We make machines for small fabrication shops and training centres, and sell them from a catalogue. These customers weld steel frames and brackets in short batches and can't find enough welders. They need a floor-mounted six-axis robot arm for arc welding, with a hollow wrist, so that the torch's conduit doesn't catch on the work.

The arm works indoors, among spatter and fume. It bolts to a base that customers already have. Its control cabinet is a separate product on an ordinary single-phase supply. A wire feeder may ride on the elbow. Customers service the arm themselves, with hand tools.

| Need | Target or limit |
|---|---|
| Volume | 400 a year |
| Reach, base axis to wrist centre | 1.4 m |
| Payload | 5 kg, centred up to 100 mm beyond the tool face and 80 mm off its axis |
| Feeder on the elbow | 10 kg |
| Arm's mass | at most 170 kg |
| Foot | within 400 mm square; four M16 anchors on a 300 mm square |
| Tool face | ISO 9409-1-63-4-M6 |
| Conduit through the wrist | 25 mm |
| Travel | base and forearm ±150°, wrist bend ±100°, tool ±300° |
| Speed | base, shoulder and elbow 180°/s; the wrist's three axes 300°/s |
| Repeatability | 0.1 mm |
| Cabinet's supply | 220 V, 2,600 W |
| Power cut | every axis holds its pose |
| Loss of control at full speed | base, shoulder and elbow are stopped mechanically |
| Build cost, without cabinet | at most €6,000 |

**Design reasoning**

**What full stretch asks of the shoulder**

I split the reach into 205 mm from the base axis to the shoulder, a 600 mm lower arm, and a forearm that rises 195 mm and runs 570 mm. The last two give √(195² + 570²) = 602 mm, so the wrist centre reaches 1,407 mm.

The worst static case is the arm level and straight, with payload and feeder. I estimate the lower arm at 19 kg, the elbow at 16, the forearm at 7 and the wrist at 4. About the shoulder that is 9.81 × (19 × 0.26 + 16 × 0.66 + 7 × 1.03 + 4 × 1.29 + 5 × 1.485 + 10 × 0.5) ≈ 395 N m. The elbow needs about 110 N m. The payload's centre lies up to 294 mm from the wrist centre, which with the wrist's own weight makes about 18 N m for J4 and J5. J6 sees 5 × 9.81 × 0.08 = 3.9 N m.

**A plain serial arm**

A parallel link would let the J3 motor and reducer sit at the shoulder. Together they weigh 7.7 kg, so moving them saves at most 7.7 × 9.81 × 0.6 = 45 N m, some 11% of the shoulder's load. The extra links and bearings would take back part of that and add cost. I put the drive on the elbow.

The lower arm stands to one side and bows outward. Its inner face lies up to 107 mm from the middle, so the arm can lie back past the cup of the J1 motor, which is about 86 mm in radius.

**Getting cables past the base axis**

A hollow J1 reducer would take the harness up its centre, but would push the motor some 70 mm off the axis and add a gear. The cost limit decides this: J1 uses the same solid reducer and 1.5 kW motor as J2, with the motor on the axis. The harness lies in a folded loop round a pedestal in the base, on two acetal trays. The fold rolls at half the turret's speed. The loop's 130 mm radius fits in a drum 357 mm across, on a 360 mm foot.

**Six drives**

J1 and J2 have cycloidal reducers of 121:1, rated at 412 N m with 1,029 N m peak. The motor gives 4.77 × 121 = 577 N m before losses. At the shoulder the peak leaves about 630 N m to accelerate the stretched arm. J3 has a smaller reducer of the same ratio, rated at 167 N m, and a 750 W motor. These reducers' own main bearings carry the links.

J4 must be hollow. A motor on its axis would block the conduit, so a 400 W motor sits 80 mm below and drives a 2:1 belt to a strain-wave unit with a 55 mm bore. It is rated at 43 N m against 18. J5 has a 150 W motor across the fork, a 1:1 belt and a 100:1 strain-wave unit rated at 28 N m.

J6 could be driven from the elbow through concentric shafts, but these would fill the hollow. Its 100 W motor and 15:1 gearhead stand beside the passage instead, with a 3:1 spur pair onto a hollow spindle. The joint is rated at 10 N m.

At top motor speed the six joints can turn at 248, 248, 298, 360, 360 and 800°/s. I rate them at 200, 200, 234, 349, 355 and 481°/s.

**Play at the torch**

A plain J6 gear pair with 0.1 mm of backlash at its 36 mm pitch radius would move a point 80 mm off the axis by 0.1 × 80 / 36 = 0.22 mm, twice the repeatability target. So the wheel is split, and four springs turn its halves apart: 4 × 42 N × 0.028 m = 4.7 N m, above the payload's 3.9.

**A way for conduit and leads**

Inside J4's shaft, a stainless sleeve of 50 mm stands still with 2.5 mm of clearance. A moulded guide in it gives the conduit a bore that narrows to 34.5 mm, and keeps the wrist's two leads beside it. The leads then take J4's turn as a loose spiral in the fork's root, so they bend and aren't twisted. In the wrist, the conduit passes a 29 mm slot between motor post and driven side, then a 40 mm bore. J6's leads cross J5 through a hollow trunnion.

**Iron below, aluminium above**

Base and turret are grey iron. Their weight doesn't load the shoulder, and the iron is cheap and stiff. Lower arm, elbow, fork and wrist are A356, because each kilogram there costs shoulder torque.

At its waist the lower arm is a hollow about 112 by 77 mm with walls of 7 to 8 mm. Taken as a plain box, it sees about 13 MPa at the full J2 peak, or at most 39 at a cable port's edge. A356-T6 stands some 60 in fatigue (the temper isn't in the model yet), so stiffness and casting set the walls. Six M12 screws on a 90 mm circle hold it to the reducer. At a friction of 0.15, the peak needs 1,029 / (6 × 0.045 × 0.15) = 25 kN in each, and an M12 gives about 40 kN.

The J5 output has room only for six M4 screws on a 17 mm circle. Friction carries about 6 × 4 kN × 0.15 × 8.5 mm = 31 N m of the 57 N m peak, so a 5 mm dowel takes the rest: 1.5 kN, or 38 MPa on the casting.

**Processes for 400 a year**

This volume pays for casting patterns but not for press tools. The five large links are sand cast, with 3 mm of machining stock and 1.2° of draft. Each main motor's pilot is bored through from its reducer's seat in the same set-up, which keeps the input gear in line. The wrist housing is investment cast, because its motor post has 2.6 mm walls.

Sheet covers, connector box and plates are laser cut, and folded where needed. The gear cover, the J4 bracket and the J1 stop block are milled. Shafts, tool flange and J6's rings are turned; J6's gears are hobbed and hardened. The lead guide is the one moulding of our own. Motors, reducers, belts, bearings, seals and connectors are bought.

**Stopping and holding**

Every motor has a brake. At the shoulder it holds 8 × 121 = 968 N m against 395.

At 200°/s the stretched arm carries about 350 J round J1. A soft steel pin of 20 mm in the turret meets a dowelled block on the base and bends within a pocket that lets it lean 0.66 rad each way. At a yield of 0.355 kN/mm² that takes 0.355 × 20³ / 6 × 0.66 = 310 J, hardening apart, so pin or pocket must grow before release. A bent pin is renewed. J2 and J3 run against urethane blocks, and J4 has a sleeved pin. J5 and J6 have only the controller's limits.

**Assembly and service**

The turret with its J1 reducer is lowered onto the base and screwed from below. The J1 motor follows from above, then the J2 drive and the lower arm. The elbow, with its J3 and J4 drives, is built on a bench, as is the wrist. The J5 case screws are tightened only after the trunnion is in, so that the reducer settles in line.

Hatches in the elbow open the way to the J4 motor, belt and plugs. Shims set that belt, and slots set J5's. Two back-up cells for the encoders sit on a door in the rear panel; one holds the counts while the other is changed.

**Check against the brief**

- Volume: served by patterns, laser work and bought drives.
- Reach: met, 1,407 mm.
- Payload and feeder: to be tested. By estimated masses the shoulder uses 395 of its rated 412 N m at full stretch, too thin a margin to call met. The links must be weighed, and lightened or J2's reducer enlarged. The other loaded joints keep about a third or more of their rated torque in hand.
- Mass: 150 kg estimated; to be weighed.
- Foot: met, 360 mm square with the given anchors. The connector box overhangs it at the rear, to 262 mm from the base axis, and the power plug reaches 415 mm.
- Tool face: met, with an 80 h8 spigot, 40 H7 bore and four M6 on 63 mm.
- Conduit: met; the narrowest place is the 29 mm slot.
- Travel: met, with base ±165°, forearm ±167°, wrist −120° to +135° and tool ±360°.
- Speed: met by rating; the slowest main axis has 200°/s and the slowest wrist axis 349°/s. Lifting the full load at that speed is to be tested, since it takes 395 × 3.49 = 1.4 kW of the shoulder motor's 1.5, before losses; if the lift then falls below 180°/s, the motor must grow.
- Repeatability: to be tested, after the reducers' play at the torch is added up; J6's gearhead alone gives 0.02 mm.
- Supply: to be tested. The motors' ratings add up to 4.4 kW, so the work cycle must keep the draw within 2,600 W.
- Power cut: met; the brakes of J2 to J6 hold 968, 460, 160, 55 and 17 N m against 395, 110, 18, 18 and 3.9.
- Mechanical stops: fitted on base, shoulder and elbow; their energy is to be tested, once J1's pin is stronger. J2's block gives 19 of its 35 mm, which its maker has to confirm.
- Cost: not costed; the bought parts must be priced before release. The shared J1 and J2 drive, the solid J1 reducer, iron castings and flat sheet covers serve it.
- Hand tools: socket keys reach grease plugs, belt settings and cells; changing a drive is to be tested.

Some weak spots stay open. Most covers have no gasket, so spatter is kept out but fine dust isn't; hatches, duct lid and connector box need gaskets. J5 and J6 have no hard stops. The J1 pin is spent after a full-speed hit. The buyer has to be asked about both. The flexing life of the harness loop and the lead spiral is still to be proved.

design.py (build123d, millimetres) builds the pieces and their assembly, and ends with product, the parts list, where each made piece names the folder of its shop programs. Its other words: bodies: what moves as one, the first standing still; joins: how the copies of a body hold; joints: a tree, each at 0 in the pose drawn; couples: gears, screws, belts and cables; cables: drawn only; order: each copy with the way it comes from, and how far; show: about six seconds of the product at work; stands: false if it is held, hung or bolted down; mounted: what a wall, door or bench holds; yearly: how many are made in a year; spec: the ratings, loads, sizes and flows of such a product; drives: what moves each axis; tools: tool points with their payload; tolerances: datums, sizes and fits that matter, by piece. Part 1 of 5:

FILE: design.py
"""Six-axis arc welding arm: 5 kg payload, 1.4 m reach, hollow wrist."""

import math
from collections import namedtuple
from functools import cache

from build123d import *


# ---------------------------------------------------------------- axes and pose
J2_X, J2_Z = 205, 440                    # shoulder: forward of J1, above the floor
ARM, RISE, FOREARM = 600, 195, 570       # J2 to J3; J3 up to J4; along J4 to J5
LEAN, DIP = 8.5, 39                      # lower arm forward of upright; forearm below level
OFFSET = -4                              # elbow, fork and wrist lie this far beside the middle
J3_RANGE, J3_OVERRUN = (-125, 85), 1.5   # from a forearm square to the lower arm; the stops lie this much further

ARM_AT = Pos(J2_X, 0, J2_Z) * Rot(0, LEAN, 0)
ELBOW_AT = ARM_AT * Pos(0, OFFSET, ARM) * Rot(0, DIP - LEAN, 0)
FORK_AT = ELBOW_AT * Pos(0, 0, RISE)
WRIST_AT = FORK_AT * Pos(FOREARM, 0, 0) * Rot(0, -DIP, 0)

# ---------------------------------------------------------------- shop sizes
STOCK, DRAFT = 3, 1.2                    # machining stock and draft of sand castings
SLOPE = math.tan(math.radians(DRAFT))
GATE_FLAT = 0.4                          # milled off the side where an iron casting's gate stood
LEAD_IN = 0.5                            # chamfer at the mouth of every seat that fits
PITCH = {3: 0.5, 4: 0.7, 5: 0.8, 6: 1.0, 8: 1.25, 10: 1.5, 12: 1.75, 32: 1.5}
CORE_DRILL = {3: 2.5, 4: 3.3, 5: 4.2, 6: 5.0, 8: 6.8, 10: 8.5, 12: 10.2, 32: 30.5}
CLEARANCE = {3: 3.4, 4: 4.5, 5: 5.5, 6: 6.6, 8: 9, 10: 11, 12: 13.5}
CAP_HEAD = {3: 5.5, 4: 7, 5: 8.5, 6: 10, 8: 13, 10: 16, 12: 18}
KEY_SIZE = {3: 2.5, 4: 3, 5: 4, 6: 5, 8: 6, 10: 8, 12: 10}
SUNK_HEAD = 2.24                         # ISO 10642: head across, in diameters
POINT = 140                              # angle of the carbide drills
SQUEEZE = 1.6                            # room for a 2 mm O-ring: it is squeezed by a fifth
SLIP = 0.03                              # play of an h7 pilot in its H7 seat, off the shaft
BEARING_FIT, SMALL_FIT = 0.012, 0.008    # interference of a ball bearing's rings: k5 and N7; and on a bore of 10 or less
GASKET = (1.5, 1)                        # sponge gaskets of the wrist: as cut, and squeezed
CLAMP, LOOP_CLAMP, LEAD_CLAMP = (24, 14, 22), (34, 14, 33), (14, 8, 14)   # P-clips of the harness: bore, width, screw to middle
NOTCH = 3                                # width and depth of the zero marks: a gauge blade enters both of a pair only at zero

UP, DOWN, FRONT, REAR, LEFT, RIGHT = (Vector(v) for v in ((0, 0, 1), (0, 0, -1), (1, 0, 0), (-1, 0, 0), (0, 1, 0), (0, -1, 0)))

# Machined features. way points out of the metal; at lies on the face where the tool enters.
Holes = namedtuple("Holes", "way at d depth kind", defaults=["drill"])   # drill, flat, ream, dowel, sink, tap, tap through
Seat = namedtuple("Seat", "way at d depth rough fit", defaults=[0, True])   # rough: the hole that is there before
Mark = namedtuple("Mark", "way ends depth", defaults=[NOTCH])


def plane(way, at=(0, 0, 0)):
    """A work plane at a point, facing way."""
    way = Vector(way)
    return Plane(at, x_dir=LEFT if abs(way.Y) < 0.5 and abs(way.Z) < 0.9 else FRONT, z_dir=way)


def polar(r, angle):
    return r * math.cos(math.radians(angle)), r * math.sin(math.radians(angle))


def spaced(count, start=0):
    return [start + 360 * k / count for k in range(count)]


def corners(a, b):
    return [(a, b), (-a, b), (-a, -b), (a, -b)]


def circle_of(way, at, pcd, angles):
    """Points on a bolt circle."""
    return [plane(way, at).from_local_coords((*polar(pcd / 2, angle), 0)) for angle in angles]


def shifted(points, by):
    return [Vector(p) + by for p in points]


def rod(d, way, at, length, mode=Mode.ADD, taper=0):
    """A cylinder from a point along way."""
    with BuildSketch(plane(way, at)) as sketch:
        Circle(d / 2)
    return extrude(sketch.sketch, length, taper=taper, mode=mode)


def block(xs, ys, zs, mode=Mode.ADD, radius=0, way=UP):
    """A box between two values on each axis, its edges along way rounded."""
    size = Vector(*(abs(b - a) for a, b in (xs, ys, zs)))
    middle = Vector(*((a + b) / 2 for a, b in (xs, ys, zs)))
    on = plane(way, middle - way * abs(size.dot(way)) / 2)
    w, h = abs(size.dot(on.x_dir)), abs(size.dot(on.y_dir))
    with BuildSketch(on) as sketch:
        RectangleRounded(w, h, radius) if radius else Rectangle(w, h)
    return extrude(sketch.sketch, abs(size.dot(way)), mode=mode)


def outline(points, on=Plane.XY):
    """A sketch through corners (u, v) or (u, v, radius)."""
    area = sum(a[0] * b[1] - b[0] * a[1] for a, b in zip(points, [*points[1:], points[0]]))
    with BuildSketch(on) as sketch:
        Polygon(*[p[:2] for p in (points if area > 0 else points[::-1])], align=None)
        for u, v, *radius in points:
            if radius and radius[0]:
                fillet(sketch.vertices().sort_by_distance((u, v, 0))[0], radius[0])
    return sketch.sketch


def turned(profile, way=UP, at=(0, 0, 0), mode=Mode.ADD):
    """A body of revolution; the profile's corners are (radius, height) or (radius, height, fillet)."""
    on = plane(way, at)
    return revolve(outline(profile, Plane(on.origin, x_dir=on.x_dir, z_dir=-on.y_dir)), Axis(on.origin, on.z_dir), mode=mode)


def tip(d):
    return d / 2 / math.tan(math.radians(POINT / 2))


def drill(*patterns):
    """Cuts patterns of holes; threads stand at their major diameter."""
    tools = []
    for way, at, d, depth, kind in patterns:
        r, profile = d / 2, [(d / 2, 0), (d / 2, -depth), (0, -depth)]
        if kind == "tap":
            core, floor = CORE_DRILL[d], -depth - 3 * PITCH[d]
            profile = [(r, 0), (r, -depth), (core / 2, -depth), (core / 2, floor), (0, floor - tip(core))]
        if kind == "sink":
            r, head = CLEARANCE[d] / 2, SUNK_HEAD * d / 2 + 0.1
            profile = [(head, 0), (r, r - head), (r, -depth), (0, -depth)]
        if kind == "dowel":
            profile = [(r, 0), (r, -depth - 1), (0, -depth - 1 - tip(d))]
        tool = turned([(0, 0), *profile], mode=Mode.PRIVATE)
        tools += [plane(way, p).location * tool for p in at]
    add(tools, mode=Mode.SUBTRACT)


def bore(*seats):
    """Cuts round seats; those that fit have a lead-in."""
    tools = []
    for way, at, d, depth, _, fit in seats:
        mouth = [(d / 2 + LEAD_IN, 0), (d / 2, -LEAD_IN)] if fit else [(d / 2, 0)]
        tools.append(turned([(0, 0), *mouth, (d / 2, -depth), (0, -depth)], way, at, Mode.PRIVATE))
    add(tools, mode=Mode.SUBTRACT)


def notch(mark):
    """Cuts a zero mark."""
    a, b = map(Vector, mark.ends)
    with BuildSketch(Plane((a + b) / 2, x_dir=b - a, z_dir=mark.way)) as sketch:
        SlotCenterToCenter((b - a).length, NOTCH)
    extrude(sketch.sketch, -mark.depth, mode=Mode.SUBTRACT)


def bosses(taps, centre, reach=30):
    """Leaves metal round blind taps in a round core, out to the wall."""
    for p in taps.at:
        out = Vector(p) - Vector(centre)
        out = (out - taps.way * out.dot(taps.way)).normalized()
        with BuildSketch(Plane(Vector(p) + out * reach / 2, x_dir=out, z_dir=taps.way)) as sketch:
            SlotCenterToCenter(reach, taps.d + 10)
        extrude(sketch.sketch, -taps.depth - 3 * PITCH[taps.d] - 5, mode=Mode.SUBTRACT)


def face_off(way, at, reach=1000):
    """Takes off all that stands beyond a plane."""
    rod(2 * reach, way, at, reach, Mode.SUBTRACT)


def about_y(centre, r, angle):
    """A point beside a crosswise axis; the angle counts from +x toward +z."""
    x, z = polar(r, angle)
    return Vector(centre) + Vector(x, 0, z)


def lug(corners, root, tip):
    """A cast lug along y, with draft; its corners hold at their own y."""
    way, grow = LEFT if tip > root else RIGHT, abs(corners[0].Y - root) * SLOPE
    shape = offset(outline([(p.X, p.Z) for p in corners], Plane.XZ.offset(-root)), grow, kind=Kind.INTERSECTION, mode=Mode.PRIVATE)
    extrude(shape, abs(tip - root), dir=way, taper=DRAFT)


# End stops of J2 and J3: a cast lug carries a urethane block on each flank, which a lug of the other link meets squarely.
Stop = namedtuple("Stop", "centre faces r length way")   # faces: the angles of the blocks' ends; way: along which the lug stands out
PAD_SECTION, PAD_FLOOR = (32, 28), 5     # the blocks, radially and along the axis; what lies under their screw's head


def pad_seats(stop, r):
    """For each flank: the point that lies behind the block's end at the radius r, and the way that the block points."""
    ways = [about_y((0, 0, 0), 1, angle + turn) for angle, turn in zip(stop.faces, (-90, 90))]
    return [(about_y(stop.centre, r, angle) - way * stop.length, way) for angle, way in zip(stop.faces, ways)]


def stop_corners(stop):
    inner, outer = (pad_seats(stop, r) for r in (stop.r, stop.r + PAD_SECTION[0]))
    return [at for at, _ in inner + outer[::-1]]


def pad_taps(stop):
    return [Holes((way + stop.way * SLOPE).normalized(), [at], 6, 13, "tap") for at, way in pad_seats(stop, stop.r + PAD_SECTION[0] / 2)]


# ---------------------------------------------------------------- bought drive units
# Cycloidal reducers: z = 0 is the case flange's seat, +z points to the motor.
Cycloidal = namedtuple("Cycloidal", "d pilot pilot_h flange body out_d out pcd screw out_pcd out_screw pin motor ratio")
RV40 = Cycloidal(190, 160, 20, 24, 46, 140, 54, 175, 8, 90, 12, 10, 91, 121)
RV20 = Cycloidal(145, 124, 17, 20, 38, 105, 45, 135, 6, 70, 10, 8, 103, 121)
CASE_ANGLES = spaced(16, 11.25)
OUTPUT_ANGLES = [side + step for side in (0, 180) for step in (-35, 0, 35)]
GREASE_WAY = (52, 62)                    # through the larger reducer's output: radius, angle
OUTPUT_PILOT = 5                         # how deep an output flange sits in its link
PIN_ANGLE, PIN_DEPTH = 270, 12           # the dowel that clocks a link to its output flange, on the screws' circle

# Servomotors: z = 0 is the flange's face, the shaft points to -z.
Servo = namedtuple("Servo", "square body flange length cap_d cap pilot pilot_h pcd screw shaft shaft_l key")
M1500 = Servo(104, 96, 12, 128, 94, 50, 95, 5, 115, 8, 19, 55, 6)
M750 = Servo(80, 78, 8, 118, 72, 36, 70, 3, 90, 5, 19, 35, 6)
M400 = Servo(60, 60, 7, 100, 54, 24, 50, 3, 70, 4, 14, 30, 5)
M100 = Servo(40, 40, 5, 82, 36, 18, 30, 2.5, 46, 4, 8, 25, 3)
M150 = M100._replace(length=92)
MOTOR_SEAL = (1.5, 2, 1.2)               # O-ring round a motor's pilot: its cord, and the width and depth of its recess
MOTOR_ANGLES = spaced(4, 45)
GREASE_SEAL, PLUG_RING = 16, (8.2, 11.5, 1)   # the seat of a grease way's O-ring; DIN 7603 copper ring under a plug
GLAND = 32                               # thread of the harness's glands, M32 x 1.5


def motor_seats(m, way, face, wall):
    """A motor's pilot, bored through the wall from the reducer's side, and the recess of its O-ring."""
    face, (_, width, depth) = Vector(face), MOTOR_SEAL
    return Seat(way, face - way * depth, m.pilot, wall - depth, m.pilot - 2 * STOCK), Seat(way, face, m.pilot + 2 * width, depth, m.pilot, False)


# ---------------------------------------------------------------- base
PLATE, PLATE_R, FOOT, FOOT_H, PLATE_TOP, PAD_TOP, PAD_LEG = 360, 16, 100, 4, 17, 22, 86
DRUM_R, DRUM_TOP, DRUM_WALL, DRUM_FLAT = 178.5, 226, 8, 177
NECK_X, NECK_Y, NECK_TOP = -182, 110, 198
WINDOW_Y, WINDOW_Z = 88, (50, 170)       # the harness's way from box to drum
J1_SEAT = 208
J1_OUT = J1_SEAT - RV40.out
PEDESTAL_R, PEDESTAL_WALL, PEDESTAL_WEB = 84, 9, 22
RIB, RIB_TOP = 8, 54
BASE_GATE = 60                           # the gate's width on the plate's side
STOP_X, STOP_Y, STOP_Z, STOP_FRONT, STOP_WALL = 171, 32, (184, 220), 203, 14
# The harness's loop in the drum
LOOP_R, LOOP_Z, LOOP_TURN = 130, (67, 232), 233   # its radius, the heights of its two runs, and where both are clamped
LOOP_SEAT = LOOP_CLAMP[0] / 2 + 2.5      # from the loop's line to a clamp's seat
TRAY_R, TRAY_T, TRAY_ARC, TRAY_EARS = (108, 152), 3, 148, (156, 60)   # a tray under each run: radii, thickness, angle; its screws' radius and spacing
TRAY_TURNS, TRAY_Z = (320, 160), (LOOP_Z[0] - LOOP_CLAMP[0] / 2 - TRAY_T, LOOP_Z[1] - LOOP_SEAT - 1.5 - TRAY_T)   # the upper clamp passes over its tray
DRAIN_TURN, DRAIN_TUBE, DRAIN_L = 120, 10, 100   # J1's old grease leaves the drum through a tube
DRAIN_SEAT, DRAIN_FLAT = 75, (80, 7)     # the flat on the pedestal that the tube's copper ring seals on: from the axis; its length, and how far it runs below the tube
DRAIN_WAY = Vector(*polar(1, DRAIN_TURN))

ANCHORS = Holes(DOWN, [(x, y, 0) for x, y in corners(150, 150)], 17.5, PAD_TOP)   # M16 on a 300 square
ANCHOR_FACES = Holes(UP, shifted(ANCHORS.at, UP * PAD_TOP), 32, 2, "flat")
EYE_TAPS = Holes(DOWN, [(x, y, 0) for x, y in corners(131, 166)], 12, PAD_TOP, "tap through")   # four eye bolts lift the robot, folded
FOOT_PINS = Holes(DOWN, [(side * 166, side * 117, 0) for side in (-1, 1)], 10, 12, "dowel")
DRAINS = Holes(UP, circle_of(UP, (0, 0, PLATE_TOP), 280, [a + b for a in spaced(4) for b in (-18, 18)] + [0, 180]), 8, PLATE_TOP - FOOT_H)
J1_WEB = J1_OUT - PEDESTAL_WEB
J1_OUT_TURN = DRAIN_TURN - GREASE_WAY[1]
J1_OUT_FACES = Holes(DOWN, circle_of(UP, (0, 0, J1_WEB - 2), RV40.out_pcd, [a + J1_OUT_TURN for a in OUTPUT_ANGLES]), 22, 2, "flat")
J1_OUT_HOLES = Holes(DOWN, shifted(J1_OUT_FACES.at, UP * 2), CLEARANCE[RV40.out_screw], PEDESTAL_WEB)
J1_OUT_SEAT = Seat(UP, (0, 0, J1_OUT + OUTPUT_PILOT), RV40.out_d, OUTPUT_PILOT)
J1_PIN = Holes(UP, circle_of(UP, (0, 0, J1_OUT), RV40.out_pcd, [PIN_ANGLE + J1_OUT_TURN]), RV40.pin, PIN_DEPTH, "dowel")
J1_GREASE_SEAT = Holes(UP, [DRAIN_WAY * GREASE_WAY[0] + UP * J1_OUT], GREASE_SEAL, SQUEEZE, "flat")
J1_SUMP = Holes(UP, J1_GREASE_SEAT.at, 10, 16, "flat")
J1_DRAIN = Holes(DRAIN_WAY, [DRAIN_WAY * DRAIN_SEAT + UP * (J1_OUT - PEDESTAL_WEB / 2)], 8, DRAIN_SEAT - GREASE_WAY[0] - 2, "tap through")
DRAIN_FLAT_AT = Plane(J1_DRAIN.at[0] + DOWN * DRAIN_FLAT[1], x_dir=DRAIN_WAY, z_dir=UP)
DRAIN_PORT = Holes(DRAIN_WAY, [J1_DRAIN.at[0] + DRAIN_WAY * (PLUG_RING[2] + DRAIN_L)], DRAIN_TUBE + 0.5, DRUM_WALL + 2)
BASE_EARTH_TAP = Holes(REAR, [(NECK_X, -44, 38)], 6, 11, "tap")
NECK_TAPS = Holes(REAR, [(NECK_X, y, z) for y in (-66, 66) for z in (38, 184)], 5, 12, "tap")
STOP_TAPS = Holes(FRONT, [(STOP_X, y, STOP_Z[0] + 10) for y in (-21, 21)], 8, STOP_WALL, "tap through")
STOP_PINS = Holes(FRONT, [(STOP_X, y, STOP_Z[1] - 10) for y in (-21, 21)], 10, STOP_WALL, "ream")   # dowels take the blow
LOOP_FOOT_TAP = Holes(UP, [(*polar(LOOP_R - LOOP_CLAMP[2], LOOP_TURN), LOOP_Z[0] - LOOP_SEAT)], 6, 11, "tap")
TRAY_TAPS = Holes(UP, [(*polar(TRAY_EARS[0], turn + k * TRAY_EARS[1]), z) for turn, z in zip(TRAY_TURNS, TRAY_Z) for k in (-1, 0, 1)], 5, 10, "tap")


def drum_r(z):
    return DRUM_R - (z - PLATE_TOP) * SLOPE


@cache
def base_skin():
    """The base as its pattern leaves it, with stock on feet and rim."""
    top, half = DRUM_TOP + STOCK, PLATE / 2
    with BuildPart() as part:
        turned([(0, FOOT_H), (2 * half, FOOT_H), (2 * half, PLATE_TOP), (DRUM_R, PLATE_TOP, 7), (drum_r(top), top), (0, top)])
        for side in (-1, 1):
            flat = [(DRUM_FLAT, PLATE_TOP), (half, PLATE_TOP), (half, top), (DRUM_FLAT - (top - PLATE_TOP) * SLOPE, top)]
            extrude(outline([(side * y, z) for y, z in flat], Plane.YZ), half, both=True, mode=Mode.SUBTRACT)
        for x, y in corners(half + 5, half + 5):
            back = 1 - (PAD_LEG + 10) / (half + 5)
            extrude(outline([(x, y), (x * back, y), (x, y * back)], Plane.XY.offset(PLATE_TOP)), PAD_TOP - PLATE_TOP, taper=10)
        with BuildSketch(Plane.XY.offset(FOOT_H)):
            RectangleRounded(PLATE, PLATE, PLATE_R)
        extrude(amount=top, taper=DRAFT, mode=Mode.INTERSECT)
        for x, y in corners(1, 1):
            foot = [(x * half, y * half, PLATE_R), (x * (half - FOOT), y * half), (x * (half - FOOT), y * (half - FOOT), PLATE_R), (x * half, y * (half - FOOT))]
            extrude(outline(foot, Plane.XY.offset(FOOT_H)), -FOOT_H - STOCK, taper=2)
        extrude(outline([(NECK_X - 20, -NECK_Y - 2), (-100, -NECK_Y - 2), (-100, NECK_Y + 2), (NECK_X - 20, NECK_Y + 2)], Plane.XY.offset(FOOT_H)), NECK_TOP - FOOT_H, taper=DRAFT)
        face_off(REAR, (NECK_X, 0, 0))
    return part.part


@cache
def base_rooms():
    """The harness room round the pedestal, and the pedestal's hollow; both run on as core prints."""
    head, over = J1_OUT + OUTPUT_PILOT + STOCK, DRUM_TOP + 30
    with BuildPart() as harness:
        turned([(0, head), (PEDESTAL_R - 4, head, 3), (PEDESTAL_R, PLATE_TOP, 8), (DRUM_R - DRUM_WALL, PLATE_TOP, 8), (drum_r(over) - DRUM_WALL, over), (0, over)])
        for angle in spaced(6, 30):
            on = Plane.XZ.rotated((0, 0, angle))
            extrude(outline([(PEDESTAL_R - 9, 0), (DRUM_R, 0), (DRUM_R, RIB_TOP - 24), (PEDESTAL_R - 9, RIB_TOP)], on), RIB / 2, both=True, mode=Mode.SUBTRACT)
        block((STOP_X - STOP_WALL, DRUM_R), (-STOP_Y - 4, STOP_Y + 4), (STOP_Z[0], DRUM_TOP + STOCK + 8), Mode.SUBTRACT, 8, FRONT)   # the stop's pad runs up to the rim, which feeds it
        bosses(TRAY_TAPS, (0, 0, 0))
        rod(28, DOWN, LOOP_FOOT_TAP.at[0], LOOP_FOOT_TAP.at[0][2] - FOOT_H, Mode.SUBTRACT)
        block((NECK_X - 40, -110), (-WINDOW_Y, WINDOW_Y), WINDOW_Z, radius=20, way=FRONT)
    with BuildPart() as hollow:
        inside = PEDESTAL_R - PEDESTAL_WALL
        turned([(0, -30), (inside - 34 * SLOPE, -30), (inside, FOOT_H), (inside - 3, J1_WEB - 2, 10), (0, J1_WEB - 2)])
    return harness.part, hollow.part


def make_base():
    with BuildPart() as part:
        add(base_skin())
        add(base_rooms(), mode=Mode.SUBTRACT)
        face_off(DOWN, (0, 0, 0))
        face_off(UP, (0, 0, DRUM_TOP))
        block((-BASE_GATE / 2 - 10, BASE_GATE / 2 + 10), (PLATE / 2 - GATE_FLAT, PLATE), (0, PAD_TOP), Mode.SUBTRACT, 9)
        rod(2 * PEDESTAL_R, UP, J1_OUT_SEAT.at, 2 * STOCK, Mode.SUBTRACT)
        block((STOP_X, PLATE), (-PLATE, PLATE), (STOP_Z[0], DRUM_TOP), Mode.SUBTRACT)
        with BuildSketch(DRAIN_FLAT_AT):
            Rectangle(PEDESTAL_R - DRAIN_SEAT, DRAIN_FLAT[0], align=(Align.MIN, Align.CENTER))
        extrude(amount=PEDESTAL_WEB + OUTPUT_PILOT, mode=Mode.SUBTRACT)
        bore(J1_OUT_SEAT)
        drill(ANCHORS, ANCHOR_FACES, EYE_TAPS, FOOT_PINS, DRAINS, J1_OUT_FACES, J1_OUT_HOLES, J1_PIN, J1_GREASE_SEAT, J1_SUMP, J1_DRAIN, DRAIN_PORT,
              BASE_EARTH_TAP, NECK_TAPS, STOP_TAPS, STOP_PINS, LOOP_FOOT_TAP, TRAY_TAPS)
    return part.part


# ---------------------------------------------------------------- turret
DECK_R, DECK_FLAT, FLAT_X, SKIRT, DECK, DECK_T, SKIRT_T = 184, 187, 22, 228, 274, 10, 8
CUP_R, CUP_WALL, CUP_RIM, CUP_SLANT = 85, 8, 353, 0.55          # the rim's height on the axis, and its rise a millimetre forward
CUP_NOTCH = 21                                                   # radius of the notch through which J1's power plug is pulled
DUCT = [(-50, -50), (-135, -135, 6), (-209, -62, 80), (-209, 62, 80), (-135, 135, 6), (-50, 50)]
DUCT_TOP, DUCT_WALL, LID_T = 310, 8, 2
BARREL_Y, BARREL_R = (-56, 68), (101, 96)                        # at the arm, at the motor
CHEEK_Y, CHEEK_T = (-52, 60), 10                                 # the neck under the barrel
J1_MOTOR = J1_SEAT + RV40.motor
J2_SEAT = BARREL_Y[1] - RV40.motor
J2_OUT = J2_SEAT - RV40.out
CHAMBER_R, MOTOR_WALL = 74, 16                                   # the grease chambers
J2_STOP = Stop((J2_X, -72, J2_Z), (208.5, 270.5), 103, 35, RIGHT)   # 230 J at full speed squeeze a block by 19 mm
STOP_PIN_X, STOP_PIN, STOP_PIN_Z, STOP_SLEEVE = -191, 20, (204, 244, 284), (26, 20)   # heights of its tip, its socket's mouth and its end; the sleeve's outside and length
SWING, STOP_BOSS = (26, 50), (-168, 32, 292)                     # the pocket that the pin bends in; the boss's front, half width and top
ZERO_LUG, GAUGE_X, GAUGE = (196, 16, 12), 189, 6                 # J1's zero mark: its front, half width and height; the gauge pin's place and size
DECK_PLATE, DECK_PLATE_X, DECK_PLATE_Y = (22, 74, 4), 48, -122

J1_PILOT = Seat(DOWN, (0, 0, J1_SEAT), RV40.pilot, RV40.pilot_h + SQUEEZE, 2 * CHAMBER_R)
J1_CASE_TAPS = Holes(DOWN, circle_of(UP, J1_PILOT.at, RV40.pcd, CASE_ANGLES), RV40.screw, 18, "tap")
J1_MOTOR_PILOT, J1_MOTOR_SEAL = motor_seats(M1500, UP, (0, 0, J1_MOTOR), MOTOR_WALL)
J1_MOTOR_FACE = Seat(UP, (0, 0, J1_MOTOR + STOCK), 2 * (CUP_R - CUP_WALL) - 4, STOCK, J1_MOTOR_PILOT.rough, False)
J1_MOTOR_TAPS = Holes(UP, circle_of(UP, J1_MOTOR_SEAL.at, M1500.pcd, MOTOR_ANGLES), M1500.screw, 15, "tap")   # with the motor off, eye bolts in these lift the turret
J1_GREASE = Holes(UP, circle_of(UP, J1_MOTOR_SEAL.at, 126, (180, 270)), 8, MOTOR_WALL + 8, "tap through")   # through bosses under the chamber's roof, so that air stays above the grease
J2_MOUTH = Seat(RIGHT, (J2_X, BARREL_Y[0], J2_Z), RV40.d + 1, J2_SEAT - BARREL_Y[0], RV40.d - 5, False)
J2_PILOT = Seat(RIGHT, (J2_X, J2_SEAT, J2_Z), RV40.pilot, RV40.pilot_h + SQUEEZE, 2 * CHAMBER_R)
J2_CASE_TAPS = Holes(RIGHT, circle_of(RIGHT, J2_PILOT.at, RV40.pcd, CASE_ANGLES), RV40.screw, 18, "tap")
J2_MOTOR_PILOT, J2_MOTOR_SEAL = motor_seats(M1500, LEFT, (J2_X, BARREL_Y[1], J2_Z), MOTOR_WALL)
J2_MOTOR_TAPS = Holes(LEFT, circle_of(LEFT, J2_MOTOR_SEAL.at, M1500.pcd, MOTOR_ANGLES), M1500.screw, 15, "tap")
J2_GREASE = Holes(LEFT, circle_of(LEFT, J2_MOTOR_SEAL.at, 140, (90, 330)), 8, MOTOR_WALL, "tap through")   # inlet below, vent at the grease's level, so that air stays above it
BARREL_MARK = Mark(RIGHT, [about_y(J2_MOUTH.at, r, 0) for r in (93, 104)])
STOP_SOCKET = Seat(DOWN, (STOP_PIN_X, 0, STOP_PIN_Z[1]), STOP_PIN, STOP_PIN_Z[2] - STOP_PIN_Z[1], STOP_PIN - 0.5)
STOP_PIN_FACE = Holes(UP, [(STOP_PIN_X, 0, STOP_BOSS[2] + 2)], 14, 2, "flat")
STOP_PIN_HOLE = Holes(UP, [(STOP_PIN_X, 0, STOP_BOSS[2])], CLEARANCE[6], STOP_BOSS[2] - STOP_PIN_Z[2])
ZERO_HOLE = Holes(DOWN, [(GAUGE_X, 0, SKIRT)], GAUGE, ZERO_LUG[2], "ream")
LID_TAPS = Holes(UP, [(x, side * y, DUCT_TOP) for x, y in ((-192, 58), (-130, 119), (-95, 85), (-73, 63)) for side in (-1, 1)], 4, 10, "tap")
DECK_FACES = [(side * DECK_PLATE_X, DECK_PLATE_Y, DECK) for side in (-1, 1)]
DECK_TAPS = Holes(UP, [(x, y + step, z) for x, y, z in DECK_FACES for step in (-25, 0, 25)], 5, DECK_T, "tap through")
DUCT_OUTLET = Holes(Vector(1, 1, 0).normalized(), [(-108.2, 106.8, DECK + 18)], 28, 10, "flat")   # the harness's way out, cored
CLAMP_FACE = Holes(UP, [(150, 15, 536)], 26, 2, "flat")           # the harness is clamped here before its loop to the arm
CLAMP_TAP = Holes(UP, shifted(CLAMP_FACE.at, DOWN * 2), 6, 11, "tap")
LOOP_HEAD_TAP = Holes(DOWN, [(*polar(LOOP_R + LOOP_CLAMP[2], LOOP_TURN), LOOP_Z[1] + LOOP_SEAT)], 6, 11, "tap")
TIE_HOLES = Holes(UP, [(x, y, DECK) for x, y in ((-50, 140), (0, 150), (50, 140), (100, 110))], 6.6, DECK_T)   # for cable ties, and to clamp the casting on the mill


@cache
def turret_skin():
    with BuildPart() as part:
        turned([(0, SKIRT), (DECK_R, SKIRT), (DECK_R - (DECK - SKIRT) * SLOPE, DECK, 5), (0, DECK)])
        extrude(outline(corners(FLAT_X, DECK_FLAT), Plane.XY.offset(SKIRT)), DECK - SKIRT, taper=DRAFT)
        extrude(outline([(170, -ZERO_LUG[1]), (ZERO_LUG[0], -ZERO_LUG[1], 3), (ZERO_LUG[0], ZERO_LUG[1], 3), (170, ZERO_LUG[1])], Plane.XY.offset(SKIRT)), ZERO_LUG[2], taper=3)
        extrude(outline(DUCT, Plane.XY.offset(SKIRT)), DUCT_TOP + 2 - SKIRT, taper=DRAFT)
        with BuildPart():
            turned([(0, DECK - 2), (CUP_R + 8, DECK - 2), (CUP_R + 8, DECK + 0.5), (CUP_R + 1, DECK + 0.5, 5), (CUP_R + 1 - 130 * SLOPE, DECK + 130), (0, DECK + 130)])
            face_off(Vector(-CUP_SLANT, 0, 1).normalized(), (0, 0, CUP_RIM))
            low = J1_MOTOR + motor_plugs(M1500)[0][0] - CUP_NOTCH
            gap = [(-CUP_NOTCH, low, CUP_NOTCH - 1), (CUP_NOTCH, low, CUP_NOTCH - 1), (CUP_NOTCH + 2, low + 60), (-CUP_NOTCH - 2, low + 60)]
            extrude(outline(gap, Plane.XZ.offset(20 - CUP_R)), 30, dir=LEFT, mode=Mode.SUBTRACT)
        neck = [(66, DECK - 2), (176, DECK - 2), (172, DECK + 14, 12), (215, 335, 60), (J2_X + 68, J2_Z - 66), (J2_X, J2_Z), (112, 420), (98, 392, 20), (66, 384)]
        extrude(outline(neck, Plane.XZ.offset(-CHEEK_Y[1])), CHEEK_Y[1] - CHEEK_Y[0])
        length = BARREL_Y[1] - BARREL_Y[0]
        turned([(0, -STOCK), (BARREL_R[0], -STOCK), (BARREL_R[1], length + STOCK), (0, length + STOCK)], LEFT, J2_MOUTH.at)
        lug(stop_corners(J2_STOP), CHEEK_Y[0] + 2, J2_STOP.centre[1] - PAD_SECTION[1] / 2)
        rod(CLAMP_FACE.d - 4, DOWN, CLAMP_FACE.at[0], 40, taper=-2)
    return part.part


@cache
def turret_rooms():
    """The underside with duct and neck, the cup, and the barrel's bore; each runs on as a core print."""
    under, floor, hole = SKIRT - 45, J1_MOTOR - MOTOR_WALL, J1_MOTOR_PILOT.rough / 2
    with BuildPart() as below:
        with BuildPart():
            with BuildSketch(Plane.XY.offset(SKIRT + 28)):
                add(offset(outline(DUCT), -DUCT_WALL - 1, kind=Kind.INTERSECTION))
                Circle(CUP_R + 19, mode=Mode.SUBTRACT)
                with Locations(*[p[:2] for p in LID_TAPS.at]):
                    Circle(7, mode=Mode.SUBTRACT)
            extrude(amount=DUCT_TOP - SKIRT)
        extrude(outline([(104, SKIRT + 24), (162, SKIRT + 24), (162, DECK + 16), (176, 312), (176, 330), (140, 352), (104, 352)], Plane.XZ.offset(CHEEK_T - CHEEK_Y[1])), 80)
        block((104, 130), (0, CHEEK_Y[1] + 20), (DECK + 12, 348), radius=10, way=LEFT)
        inside, boss = DECK_R - SKIRT_T, RV40.d / 2 + 3
        turned([(0, under), (inside - 45 * SLOPE, under), (inside, SKIRT), (inside - 1, DECK - DECK_T, 6), (boss, DECK - DECK_T, 8), (boss, J1_SEAT - STOCK),
                (CHAMBER_R, J1_SEAT - STOCK), (CHAMBER_R, floor, 6), (hole, floor), (hole, J1_MOTOR + STOCK),
                (CUP_R - CUP_WALL, J1_MOTOR + STOCK), (CUP_R - CUP_WALL - 2, DECK + 140), (0, DECK + 140)])
        block((DUCT[2][0], STOP_BOSS[0]), (-STOP_BOSS[1], STOP_BOSS[1]), (SKIRT, STOP_PIN_FACE.at[0][2]), Mode.SUBTRACT, 6)
        bosses(LOOP_HEAD_TAP._replace(depth=8), (0, 0, 0))
        bosses(J1_MOTOR_TAPS._replace(at=J1_MOTOR_TAPS.at + J1_GREASE.at), J1_MOTOR_PILOT.at)
    with BuildPart() as barrel:
        seat, end = J2_SEAT - BARREL_Y[0], BARREL_Y[1] - BARREL_Y[0]
        turned([(0, -20), (J2_MOUTH.rough / 2, -20), (J2_MOUTH.rough / 2, seat - STOCK), (CHAMBER_R, seat - STOCK), (CHAMBER_R, seat + 28), (86, seat + 40, 6),
                (85, end - MOTOR_WALL, 6), (hole, end - MOTOR_WALL), (hole, end + 20), (0, end + 20)], LEFT, J2_MOUTH.at)
        bosses(J2_MOTOR_TAPS, J2_MOTOR_PILOT.at)
    return below.part, barrel.part


def make_turret():
    with BuildPart() as part:
        add(turret_skin())
        rod(2 * LOOP_R, DOWN, (0, 0, SKIRT), SKIRT - J1_SEAT)
        add(turret_rooms(), mode=Mode.SUBTRACT)
        extrude(duct_face(), 3, mode=Mode.SUBTRACT)
        face_off(LEFT, (0, DECK_FLAT - GATE_FLAT, 0))
        rod(2 * BARREL_R[0] + 4, RIGHT, J2_MOUTH.at, STOCK + 1, Mode.SUBTRACT)
        rod(2 * BARREL_R[0], LEFT, J2_MOTOR_SEAL.at, STOCK + 1, Mode.SUBTRACT)
        extrude(swing_pocket(), STOP_PIN_Z[1] - SKIRT, mode=Mode.SUBTRACT)
        notch(BARREL_MARK)
        bore(J1_PILOT, J1_MOTOR_FACE, J1_MOTOR_SEAL, J1_MOTOR_PILOT, J2_MOUTH, J2_PILOT, J2_MOTOR_SEAL, J2_MOTOR_PILOT, STOP_SOCKET)
        drill(J1_CASE_TAPS, J1_MOTOR_TAPS, J1_GREASE, J2_CASE_TAPS, J2_MOTOR_TAPS, J2_GREASE, *pad_taps(J2_STOP),
              STOP_PIN_FACE, STOP_PIN_HOLE, ZERO_HOLE, LID_TAPS, DECK_TAPS, DUCT_OUTLET, CLAMP_FACE, CLAMP_TAP, LOOP_HEAD_TAP, TIE_HOLES)
    return part.part


def swing_pocket():
    with BuildSketch(Plane.XY.offset(SKIRT)) as sketch:
        with Locations((STOP_PIN_X, 0)):
            RectangleRounded(*SWING, 9.5)
    return sketch.sketch


def duct_face():
    """What is faced for the duct's lid: all outside the cup."""
    with BuildSketch(Plane.XY.offset(DUCT_TOP)) as sketch:
        with Locations((-140, 0)):
            Rectangle(200, 320)
        Circle(CUP_R + 1.5, mode=Mode.SUBTRACT)
    return sketch.sketch


# ---------------------------------------------------------------- lower arm: origin on J2, z along the arm
HUB_R, HEAD_R = 98, 66
FLANK = [(85, 104), (72, 160), (64, 230), (59, 320), (56, 420), (57, 500), (62, 560)]     # half width, height
OUTER_FACE = [(-110, -138), (0, -153), (85, -170), (165, -184), (260, -190), (360, -185), (460, -170), (530, -156), (600, -141), (680, -126)]   # height, y
INNER_FACE = [(-110, -88), (0, -88), (70, -91), (145, -101), (225, -107), (315, -107), (420, -99), (500, -94), (600, -94), (680, -94)]
ARM_PARTING, BEVEL, INNER_BEVEL, ARM_WALL = -116, (16, 13), 6, 7
ARM_CORNERS = (13, 16)                                            # the hollow's corners: bevel of the outer ones, radius of the inner ones
HUB_FACE, HUB_RECESS_R, HUB_FLOOR = BARREL_Y[0] - 2, 80, -105
HEAD_RECESS_R, HEAD_FLOOR, TEAR = 52, -118, (27, ARM - 64)        # the upper recess runs out in a tear: radius, height
J3_OUT = -96
BARS, BAR = (163, 459), (72, 17, 8)                               # tie bars for a dress pack: heights; length, width, height
LUG_R, LUG_HALF, LUG_FACE = (93, 135), 27.5, -59                  # the lug that meets the J2 stop, 2.5 degrees past the range
J3_STOP = Stop((0, -78, ARM), (-122, -64), 88, 25, LEFT)          # 77 J at full speed squeeze a block by 8 mm
CORE_WAYS = [(30, -135, HUB_RECESS_R + 1), (24, -137, TEAR[1] - TEAR[0] - 1)]   # plugged holes from the recesses to the hollow: across, y, height
CLIP_Z = ARM - 64

HUB_POCKET = Seat(LEFT, (0, HUB_FACE, 0), RV40.pilot + 4, HUB_FACE - J2_OUT - OUTPUT_PILOT, 0, False)
HUB_PILOT = Seat(LEFT, (0, J2_OUT + OUTPUT_PILOT, 0), RV40.out_d, OUTPUT_PILOT)
HUB_SPOT = Seat(RIGHT, (0, HUB_FLOOR - 2, 0), 128, 2, 0, False)
HUB_HOLES = Holes(RIGHT, circle_of(RIGHT, (0, HUB_FLOOR, 0), RV40.out_pcd, OUTPUT_ANGLES), CLEARANCE[RV40.out_screw], J2_OUT - HUB_FLOOR)
HUB_GREASE = Holes(RIGHT, circle_of(RIGHT, (0, HUB_FLOOR, 0), 2 * GREASE_WAY[0], [-GREASE_WAY[1]]), 8, J2_OUT - HUB_FLOOR, "tap through")
HUB_GREASE_SEAT = Holes(LEFT, shifted(HUB_GREASE.at, LEFT * HUB_GREASE.depth), GREASE_SEAL, SQUEEZE, "flat")
HEAD_PILOT = Seat(LEFT, (0, J3_OUT + OUTPUT_PILOT, ARM), RV20.out_d, OUTPUT_PILOT)
HEAD_SPOT = Seat(RIGHT, (0, HEAD_FLOOR - 2, ARM), 92, 2, 0, False)
HEAD_HOLES = Holes(RIGHT, circle_of(RIGHT, (0, HEAD_FLOOR, ARM), RV20.out_pcd, OUTPUT_ANGLES), CLEARANCE[RV20.out_screw], J3_OUT - HEAD_FLOOR)
HEAD_CENTRE = Holes(RIGHT, [(0, HEAD_FLOOR, ARM)], 10, 2, "flat")
HUB_PIN = Holes(LEFT, circle_of(LEFT, (0, J2_OUT, 0), RV40.out_pcd, [PIN_ANGLE]), RV40.pin, PIN_DEPTH, "dowel")
HEAD_PIN = Holes(LEFT, circle_of(LEFT, (0, J3_OUT, ARM), RV20.out_pcd, [PIN_ANGLE]), RV20.pin, PIN_DEPTH, "dowel")
HUB_MARK = Mark(LEFT, [about_y(HUB_POCKET.at, r, 0) for r in (88, 99)])
J3_MARK_ANGLE = -47
HEAD_MARK = Mark(LEFT, [about_y((0, -93, ARM), r, J3_MARK_ANGLE) for r in (72, 92)], 6)
CLIP_TAP = Holes(RIGHT, [(0, HEAD_FLOOR - 2, CLIP_Z)], 5, 12, "tap")
ARM_PORTS = [(-22, -106, 280), (-22, -95.5, 445)]                 # the harness's ways in and out; laid back, the arm carries the first past the J1 motor
ARM_PORT_FACES = [Holes(LEFT, [Vector(p) + LEFT * 2], 46, 2, "flat") for p in ARM_PORTS]
ARM_PORT_HOLES = [Holes(LEFT, [p], GLAND, 12, "tap through") for p in ARM_PORTS]
ARM_EARTH_TAP = Holes(LEFT, [(24, -106, 270)], 6, 10, "tap through")   # the arm has no motor to earth it
ARM_EARTH_FACE = Holes(LEFT, shifted(ARM_EARTH_TAP.at, LEFT * 2), 18, 2, "flat")


def smooth(table, x):
    """The value at x on a fair curve through (x, value) rows."""
    k = max(0, min(len(table) - 2, sum(row[0] <= x for row in table) - 1))
    rate = lambda i: (table[min(i + 1, len(table) - 1)][1] - table[max(i - 1, 0)][1]) / (table[min(i + 1, len(table) - 1)][0] - table[max(i - 1, 0)][0])
    (x0, a), (x1, b) = table[k], table[k + 1]
    h, t = x1 - x0, (x - x0) / (x1 - x0)
    return (1 + 2 * t) * (1 - t) ** 2 * a + t * (1 - t) ** 2 * h * rate(k) + t * t * (3 - 2 * t) * b + t * t * (t - 1) * h * rate(k + 1)


def arm_rim(inset, y_at):
    """The arm's outline, drawn in by inset, at the depth that y_at gives for each height."""
    half = [polar(HUB_R, a) for a in range(-90, 16, 15)] + FLANK + [(x, ARM + z) for x, z in (polar(HEAD_R, a) for a in range(0, 91, 18))]
    guide = Edge.make_spline([Vector(x, 0, z) for x, z in half + [(-x, z) for x, z in half[-2:0:-1]]], periodic=True)
    points = []
    for k in range(72):
        p = guide.position_at(k / 72) + guide.tangent_at(k / 72).cross(LEFT) * inset
        points.append(Vector(p.X, y_at(p.Z), p.Z))
    return Wire(Edge.make_spline(points, periodic=True, parameters=list(range(73))))


@cache
def arm_skin():
    outer, inner = (lambda z: smooth(OUTER_FACE, z)), (lambda z: smooth(INNER_FACE, z))
    rims = [arm_rim(BEVEL[0] + 3, lambda z: -210), arm_rim(BEVEL[0] + 3, lambda z: outer(z) - 2.5), arm_rim(1.3, lambda z: min(outer(z) + BEVEL[1], ARM_PARTING - 3)),
            arm_rim(0, lambda z: ARM_PARTING), arm_rim(0.5, lambda z: inner(z) - INNER_BEVEL), arm_rim(INNER_BEVEL + 2, lambda z: inner(z) + 2), arm_rim(INNER_BEVEL + 2, lambda z: -70)]
    heights = range(-110, 681, 10)
    with BuildPart() as part:
        add(Solid.make_loft(rims, ruled=True))
        with BuildSketch(Plane.YZ):
            with BuildLine():
                a, b = Spline([(outer(z), z) for z in heights]), Spline([(inner(z), z) for z in heights])
                Line(a @ 0, b @ 0)
                Line(a @ 1, b @ 1)
            make_face()
        extrude(amount=2 * HUB_R, both=True, mode=Mode.INTERSECT)
        rod(2 * HUB_R - 3, LEFT, (0, -104, 0), 104 + HUB_FACE + STOCK, taper=DRAFT)
        rod(2 * HEAD_R - 12, LEFT, (0, -100, ARM), 100 + HEAD_PILOT.at[1] + STOCK, taper=DRAFT)
        with BuildSketch(Plane.XZ.offset(106)):
            with BuildLine():
                arcs = [CenterArc((0, 0), r, 90 - LUG_HALF, 2 * LUG_HALF) for r in LUG_R]
                Line(arcs[0] @ 0, arcs[1] @ 0)
                Line(arcs[0] @ 1, arcs[1] @ 1)
            make_face()
        extrude(amount=106 + LUG_FACE, dir=LEFT, taper=DRAFT)
        lug(stop_corners(J3_STOP), -100, J3_STOP.centre[1] + PAD_SECTION[1] / 2)
        for face in (*ARM_PORT_FACES, ARM_EARTH_FACE):
            rod(face.d - 1, LEFT, face.at[0] + RIGHT * 8, 8, taper=8)
        for z in BARS:
            with BuildSketch(Plane.XZ.offset(-outer(z) - 5)):
                with Locations((0, z)):
                    SlotOverall(BAR[0] + 3, BAR[1] + 3)
            extrude(amount=BAR[2] + 5, taper=8)
    return part.part


def tear(grow):
    """The upper recess's outline."""
    big, small, apart = HEAD_RECESS_R + grow, TEAR[0] + grow, ARM - TEAR[1]
    lean = math.degrees(math.asin((big - small) / apart))
    (a, b), (c, d) = polar(big, -lean), polar(small, -lean)
    with BuildSketch() as sketch:
        with BuildLine():
            ThreePointArc((a, ARM + b), (0, ARM + big), (-a, ARM + b))
            Line((-a, ARM + b), (-c, TEAR[1] + d))
            ThreePointArc((-c, TEAR[1] + d), (0, TEAR[1] - small), (c, TEAR[1] + d))
            Line((c, TEAR[1] + d), (a, ARM + b))
        make_face()
    return sketch.sketch


@cache
def arm_room():
    """The hollow, which two necks join to the recesses; these run on as core prints. Its full inner corners feed the flanks."""
    widths = [(50, 26), (85, 36), (130, 62), (175, 62), (230, 56), (320, 51), (420, 48), (460, 47), (500, 27), (535, 14)]
    with BuildPart() as part:
        for z in range(88, 503, 23):
            x, out = smooth(widths, z), smooth(OUTER_FACE, z) + ARM_WALL + (3 if z < 100 else 0)
            back = min(smooth(INNER_FACE, z) - ARM_WALL, -113 if z < 130 else -124 if z > 510 else -112 if z > 490 else 0)
            cut, full = (min(size, x / 2, (back - out) / 3) for size in ARM_CORNERS)
            add(outline([(-x, back, full), (-x, out + cut, 4), (cut - x, out, 4), (x - cut, out, 4), (x, out + cut, 4), (x, back, full)], Plane.XY.offset(z)))
        loft()
        for d, y, z in CORE_WAYS:
            rod(d, UP, (0, y, z - 15), 30)
        turned([(0, 0), (HUB_RECESS_R - 3, 0, 6), (HUB_RECESS_R + 1, 70), (HUB_RECESS_R + 1, 71), (HUB_RECESS_R - 1, 100), (0, 100)], RIGHT, HUB_SPOT.at)
        extrude(Plane.XZ.offset(-HEAD_SPOT.at[1]) * tear(0), 70)
    return part.part


def make_lower_arm():
    with BuildPart() as part:
        add(arm_skin())
        add(arm_room(), mode=Mode.SUBTRACT)
        rod(2 * HUB_R, LEFT, HUB_POCKET.at, STOCK + 1, Mode.SUBTRACT)
        rod(2 * HEAD_R, LEFT, HEAD_PILOT.at, STOCK + 1, Mode.SUBTRACT)
        bore(HUB_POCKET, HUB_PILOT, HUB_SPOT, HEAD_PILOT, HEAD_SPOT)
        notch(HUB_MARK)
        notch(HEAD_MARK)
        drill(HUB_HOLES, HUB_PIN, HUB_GREASE, HUB_GREASE_SEAT, HEAD_HOLES, HEAD_PIN, HEAD_CENTRE, CLIP_TAP, *pad_taps(J3_STOP),
              ARM_EARTH_FACE, ARM_EARTH_TAP, *ARM_PORT_FACES, *ARM_PORT_HOLES)
    return part.part


# ---------------------------------------------------------------- elbow: origin on J3, x along the forearm
BOSS_R, BOSS_Y, RING_T = 84, -83, 2
SIDE_Y, ROOF_Y, ROOF, ROOF_T, ROOF_BACK, ELBOW_WALL = (-50, 66), 74, 166, 17, -22, 6
COLLAR_R, COLLAR_X, COLLAR_BEAD = 77.5, (124, 228), (4, 1.2)      # the bead round its mouth: wide and high
COLLAR_BACK, BELT_WAY = COLLAR_X[0] + 3, 92                       # the collar's faced back, and the J4 belt's way in there
COLLAR_BEVEL = 5                                                  # cast round the collar's back, so that facing leaves no square edge
BACK_ANGLE = 23                                                   # the back leans forward by this
BACK = Vector(-math.cos(math.radians(BACK_ANGLE)), 0, math.sin(math.radians(BACK_ANGLE)))
BACK_DOWN = Vector(-BACK.Z, 0, BACK.X)
BACK_TOP = Vector(ROOF_BACK, 0, ROOF)
J3_SEAT = J3_OUT - OFFSET + RV20.out
J3_MOTOR = J3_SEAT + RV20.motor
BELLY = Vector(76, 0, 9), Vector(COLLAR_X[1] - 3, 0, 144)         # the sloping underside, from the boss to the nose
BELLY_UP = (BELLY[1] - BELLY[0]).normalized()
BELLY_OUT = Vector(BELLY_UP.Z, 0, -BELLY_UP.X)
BELT_HATCH_AT = Plane(BELLY[0] + BELLY_UP * 74 + LEFT * sum(SIDE_Y) / 2, x_dir=BELLY_UP, z_dir=BELLY_OUT)
BELT_HATCH, BELT_HATCH_WAY = (104, 104), (76, 84)                 # a hand's way to the J4 belt and the plugs: its cover, and its opening
BUFFER_AT, BUFFER_D, BUFFER_BUSH, BUFFER_SCREW = (98, 116), 40, (28, 38), 10   # urethane bonded to a steel bush
STRIKERS = [(J3_STOP.faces[1] + J3_RANGE[1] + J3_OVERRUN, 1), (J3_STOP.faces[0] + J3_RANGE[0] - J3_OVERRUN, -1)]   # lugs that meet the J3 stop: angle, side
Hollow = namedtuple("Hollow", "d pilot pilot_h flange out_d out pcd screw count out_pcd out_screw out_count shaft bore ratio")
J4_UNIT = Hollow(113, 90, 16, 18, 86, 41, 102, 4, 12, 72, 5, 8, 66, 55, 50)   # large-bore strain wave, FBS size 32
J4_SEAT, J4_WALL, J4_MOTOR_Z, J4_MOTOR_X, J4_BELT_X = 192, 20, 115, 114, 142
J4_LUG = [(4.3, 58.5), (5.3, COLLAR_R - ELBOW_WALL + 0.5)]        # J4's stop in the collar's foot: half width, radius

BRACKET_X, BRACKET_Y, BRACKET_T, TONGUE_T, TONGUE_Y = (90, 122), 57, 8, 8, 38.5
SLOT_X, SLOT_Y, CABLE_WINDOW = 95, 43, (-40, 12)                  # the roof's slot, and the window over it that the wrist's leads pass
BRACKET_SEAT, SHIM_T = ROOF - 1, 1                                # thinner shims under the bracket tighten the belt
BRACKET_PAD = BRACKET_SEAT - SHIM_T
HATCH = 36                                                        # the way in for the J4 motor: half its width and height


def on_back(down, y, out=0):
    return BACK_TOP + BACK_DOWN * down + LEFT * y + BACK * out


J3_MOUTH = Seat(RIGHT, (0, BOSS_Y, 0), RV20.d + 1, J3_SEAT - BOSS_Y, RV20.d - 5, False)
J3_PILOT = Seat(RIGHT, (0, J3_SEAT, 0), RV20.pilot, RV20.pilot_h + SQUEEZE, RV20.pilot - 12)
J3_CASE_TAPS = Holes(RIGHT, circle_of(RIGHT, J3_PILOT.at, RV20.pcd, CASE_ANGLES), RV20.screw, 17, "tap")
RING_TAPS = Holes(RIGHT, circle_of(RIGHT, J3_MOUTH.at, 156, spaced(3, 0)), 3, 8, "tap")
J3_MOTOR_PILOT, J3_MOTOR_SEAL = motor_seats(M750, LEFT, (0, J3_MOTOR, 0), 14)
J3_MOTOR_FACE = Seat(LEFT, (0, SIDE_Y[1], 0), 126, SIDE_Y[1] - J3_MOTOR, J3_MOTOR_PILOT.rough, False)
J3_MOTOR_TAPS = Holes(LEFT, circle_of(LEFT, J3_MOTOR_SEAL.at, M750.pcd, MOTOR_ANGLES), M750.screw, 14, "tap")
J3_GREASE = Holes(LEFT, circle_of(LEFT, J3_MOTOR_SEAL.at, 98, spaced(4)), 8, 14, "tap through")   # filled with the forearm at 45 degrees, when the upper two vent at the grease's level
BOSS_MARK = Mark(RIGHT, [about_y(J3_MOUTH.at, r, J3_MARK_ANGLE) for r in (81, 87)])
J3_BUFFER_FACE = Holes(RIGHT, [(BUFFER_AT[0], SIDE_Y[0] - 4, BUFFER_AT[1])], BUFFER_D + 8, 2, "flat")
J3_BUFFER_TAP = Holes(RIGHT, shifted(J3_BUFFER_FACE.at, LEFT * 2), BUFFER_SCREW, 18, "tap through")
ELBOW_PORT = Holes(LEFT, [(100, SIDE_Y[1], 70)], GLAND, ELBOW_WALL + 1, "tap through")   # the harness's way in
COLLAR_FACE = Vector(COLLAR_X[1], 0, RISE)
COLLAR_MARK = Mark(FRONT, [COLLAR_FACE + UP * r for r in (69, 80)])
J4_PILOT = Seat(FRONT, (J4_SEAT, 0, RISE), J4_UNIT.pilot, J4_WALL, J4_UNIT.pilot - 2 * STOCK)
J4_FACE = Seat(FRONT, (J4_SEAT + STOCK, 0, RISE), J4_UNIT.d + 3, STOCK, J4_PILOT.rough, False)
J4_CASE_TAPS = Holes(FRONT, circle_of(FRONT, J4_PILOT.at, J4_UNIT.pcd, spaced(J4_UNIT.count, 15)), J4_UNIT.screw, 14, "tap")
BELT_HATCH_TAPS = Holes(BELLY_OUT, [BELT_HATCH_AT.from_local_coords(p) for p in corners(46, 38)], 4, 10, "tap through")
BRACKET_TAPS = Holes(UP, [(sum(BRACKET_X) / 2, y, BRACKET_PAD) for y in (-51, 51)], 5, 13, "tap")
COLLAR_TAPS = Holes(REAR, circle_of(REAR, (COLLAR_BACK, 0, RISE), 116, (10, 170, 270)), 4, ELBOW_WALL, "tap through")
HATCH_TAPS = Holes(BACK, [on_back(down, y) for down in (30, 80) for y in (-42, 42)], 4, 9, "tap")
FEEDER_TAPS = Holes(BACK, [on_back(down, y) for down in (120, 142) for y in (-39, -26, 26, 39)], 6, 10, "tap")


def drafted(points, y0, y1, mode=Mode.ADD):
    """A side outline, drawn out to both sides of the parting."""
    extrude(outline(points, Plane.XZ), -y0, taper=DRAFT, mode=mode)
    extrude(outline(points, Plane.XZ), -y1, taper=DRAFT, mode=mode)


@cache
def elbow_skin():
    nose, top, heel = COLLAR_X[1] - 3, on_back(0, 0, 4), on_back(154, 0, 4)
    with BuildPart() as part:
        half = BELT_HATCH[0] / 2 + 2
        pad = [BELT_HATCH_AT.from_local_coords(p) for p in ((half, 0, 0), (half - 3, 0, STOCK), (3 - half, 0, STOCK), (-half, 0, 0))]
        belly = [(p.X, p.Z) for p in (BELLY[1], *pad)] + [(BELLY[0].X, BELLY[0].Z, 50)]
        drafted([(top.X + 0.5, ROOF - 1), (nose, ROOF - 1), *belly, (62, -50), (0, -20), (heel.X, heel.Z, 8)], *SIDE_Y)
        for angle, side in STRIKERS:
            tip_r, centre = J3_STOP.r + PAD_SECTION[0], (0, J3_STOP.centre[1] - OFFSET, 0)
            lug([about_y(centre, r, angle + side * more) for r, more in ((BOSS_R - 6, 0), (tip_r, 0), (tip_r - 1, 7), (BOSS_R - 6, 32))], SIDE_Y[0] + 2, BOSS_Y + 1)
        with BuildSketch(Plane.YZ.offset(ROOF_BACK - 10)):
            add(outline([(0, ROOF + 1), (-ROOF_Y, ROOF - 0.6, 7), (-ROOF_Y, ROOF - ROOF_T + 3, 5), (SIDE_Y[0] + 4, ROOF - ROOF_T - 6), (SIDE_Y[1] - 4, ROOF - ROOF_T - 10), (ROOF_Y, ROOF - ROOF_T, 5), (ROOF_Y, ROOF - 0.6, 7)]))
        extrude(amount=nose + 1 - ROOF_BACK + 10)
        for way in (LEFT, RIGHT):
            face_off((BACK + way * SLOPE).normalized(), on_back(0, 0, STOCK + 0.5))
        turned([(0, BOSS_Y - STOCK), (BOSS_R - 0.5, BOSS_Y - STOCK), (BOSS_R + 1.5, 0), (BOSS_R - 0.5, SIDE_Y[1] + 0.5, 4), (0, SIDE_Y[1] + 0.5)], LEFT)
        with BuildPart():
            bead, crest, end = COLLAR_X[1] - COLLAR_BEAD[0], COLLAR_R + COLLAR_BEAD[1], COLLAR_X[1] + STOCK
            turned([(0, COLLAR_X[0] - 1), (COLLAR_R - COLLAR_BEVEL, COLLAR_X[0] - 1), (COLLAR_R, COLLAR_X[0] - 1 + COLLAR_BEVEL), (COLLAR_R, bead - 1), (crest, bead), (crest, end), (0, end)], FRONT, (0, 0, RISE))
            face_off(LEFT, (0, COLLAR_R + 0.05, 0))               # the bead is flat where the casting lies on the mill
            for way in (LEFT, RIGHT):
                face_off((REAR + way * SLOPE).normalized(), (COLLAR_X[0] - 0.5, 0, RISE))
        rod(BUFFER_D + 4, LEFT, J3_BUFFER_FACE.at[0], 8, taper=-10)
    return part.part


@cache
def elbow_rooms():
    """The room of the J4 drive with collar, slot and hatches, and the J3 grease chamber; both run on as core prints."""
    ceiling, y0, y1 = ROOF - ELBOW_WALL - 1, SIDE_Y[0] + ELBOW_WALL, SIDE_Y[1] - ELBOW_WALL
    top, low = on_back(7, 0, -14), on_back(104, 0, -14)
    with BuildPart() as room:
        extrude(outline([(top.X, ceiling), (168, ceiling), (168, 101, 5), (87, 31), (40, 31), (low.X, low.Z)], Plane.XZ.offset(-y1)), y1 - y0)
        rod(2 * BOSS_R - 16, LEFT, (0, y0 - 1, 0), y1 - y0 + 2, Mode.SUBTRACT)
        rod(BUFFER_BUSH[0], LEFT, J3_BUFFER_TAP.at[0], J3_BUFFER_TAP.depth, Mode.SUBTRACT)
        for x, y, z in BRACKET_TAPS.at:
            block((x - 10, x + 10), (y - 7, y + 12) if y > 0 else (y - 12, y + 7), (z - 21, z), Mode.SUBTRACT)
        block((SLOT_X, BRACKET_X[1] + 1), (-SLOT_Y, SLOT_Y), (ceiling - 5, ROOF + 12), radius=4)
        block((-110, 0), (-HATCH, HATCH), (J4_MOTOR_Z - HATCH, J4_MOTOR_Z + HATCH), radius=4, way=FRONT)
        with BuildSketch(BELT_HATCH_AT) as way_in:
            RectangleRounded(*BELT_HATCH_WAY, 8)
        extrude(way_in.sketch, 15, both=True)
        wall, seat, mouth = COLLAR_BACK + ELBOW_WALL, J4_SEAT + STOCK, COLLAR_R - ELBOW_WALL
        turned([(0, COLLAR_X[0] - 10), (BELT_WAY / 2, COLLAR_X[0] - 10), (BELT_WAY / 2, wall), (COLLAR_R - 8, wall, 4), (COLLAR_R - 8, J4_SEAT - J4_WALL - 2, 4),
                (J4_PILOT.rough / 2, J4_SEAT - J4_WALL + 1), (J4_PILOT.rough / 2, seat), (mouth, seat, 3), (mouth, COLLAR_X[1] + 20), (0, COLLAR_X[1] + 20)], FRONT, (0, 0, RISE))
        stop = [(y, RISE - r) for y, r in J4_LUG] + [(-y, RISE - r) for y, r in J4_LUG[::-1]]
        extrude(outline(stop, Plane.YZ.offset(seat)), COLLAR_X[1] + STOCK - seat, mode=Mode.SUBTRACT)
    with BuildPart() as chamber:
        wall, r = J3_MOTOR - J3_GREASE.depth, J3_PILOT.rough / 2
        turned([(0, BOSS_Y - 20), (J3_MOUTH.rough / 2, BOSS_Y - 20), (J3_MOUTH.rough / 2, J3_SEAT - STOCK), (r, J3_SEAT - STOCK), (r, J3_SEAT + 24), (66, J3_SEAT + 34, 5), (66, wall, 6),
                (J3_MOTOR_PILOT.rough / 2, wall), (J3_MOTOR_PILOT.rough / 2, J3_MOTOR + STOCK), (J3_MOTOR_FACE.d / 2 - 2, J3_MOTOR + STOCK), (J3_MOTOR_FACE.d / 2 - 2, SIDE_Y[1] + 20), (0, SIDE_Y[1] + 20)], LEFT)
        bosses(J3_MOTOR_TAPS, J3_MOTOR_PILOT.at)
    return room.part, chamber.part


def bracket_pad():
    with BuildSketch(Plane.XY.offset(BRACKET_PAD)) as sketch:
        with Locations((sum(BRACKET_X) / 2, 0)):
            RectangleRounded(BRACKET_X[1] - BRACKET_X[0] + 2, 2 * BRACKET_Y + 2, 9.5)
    return sketch.sketch
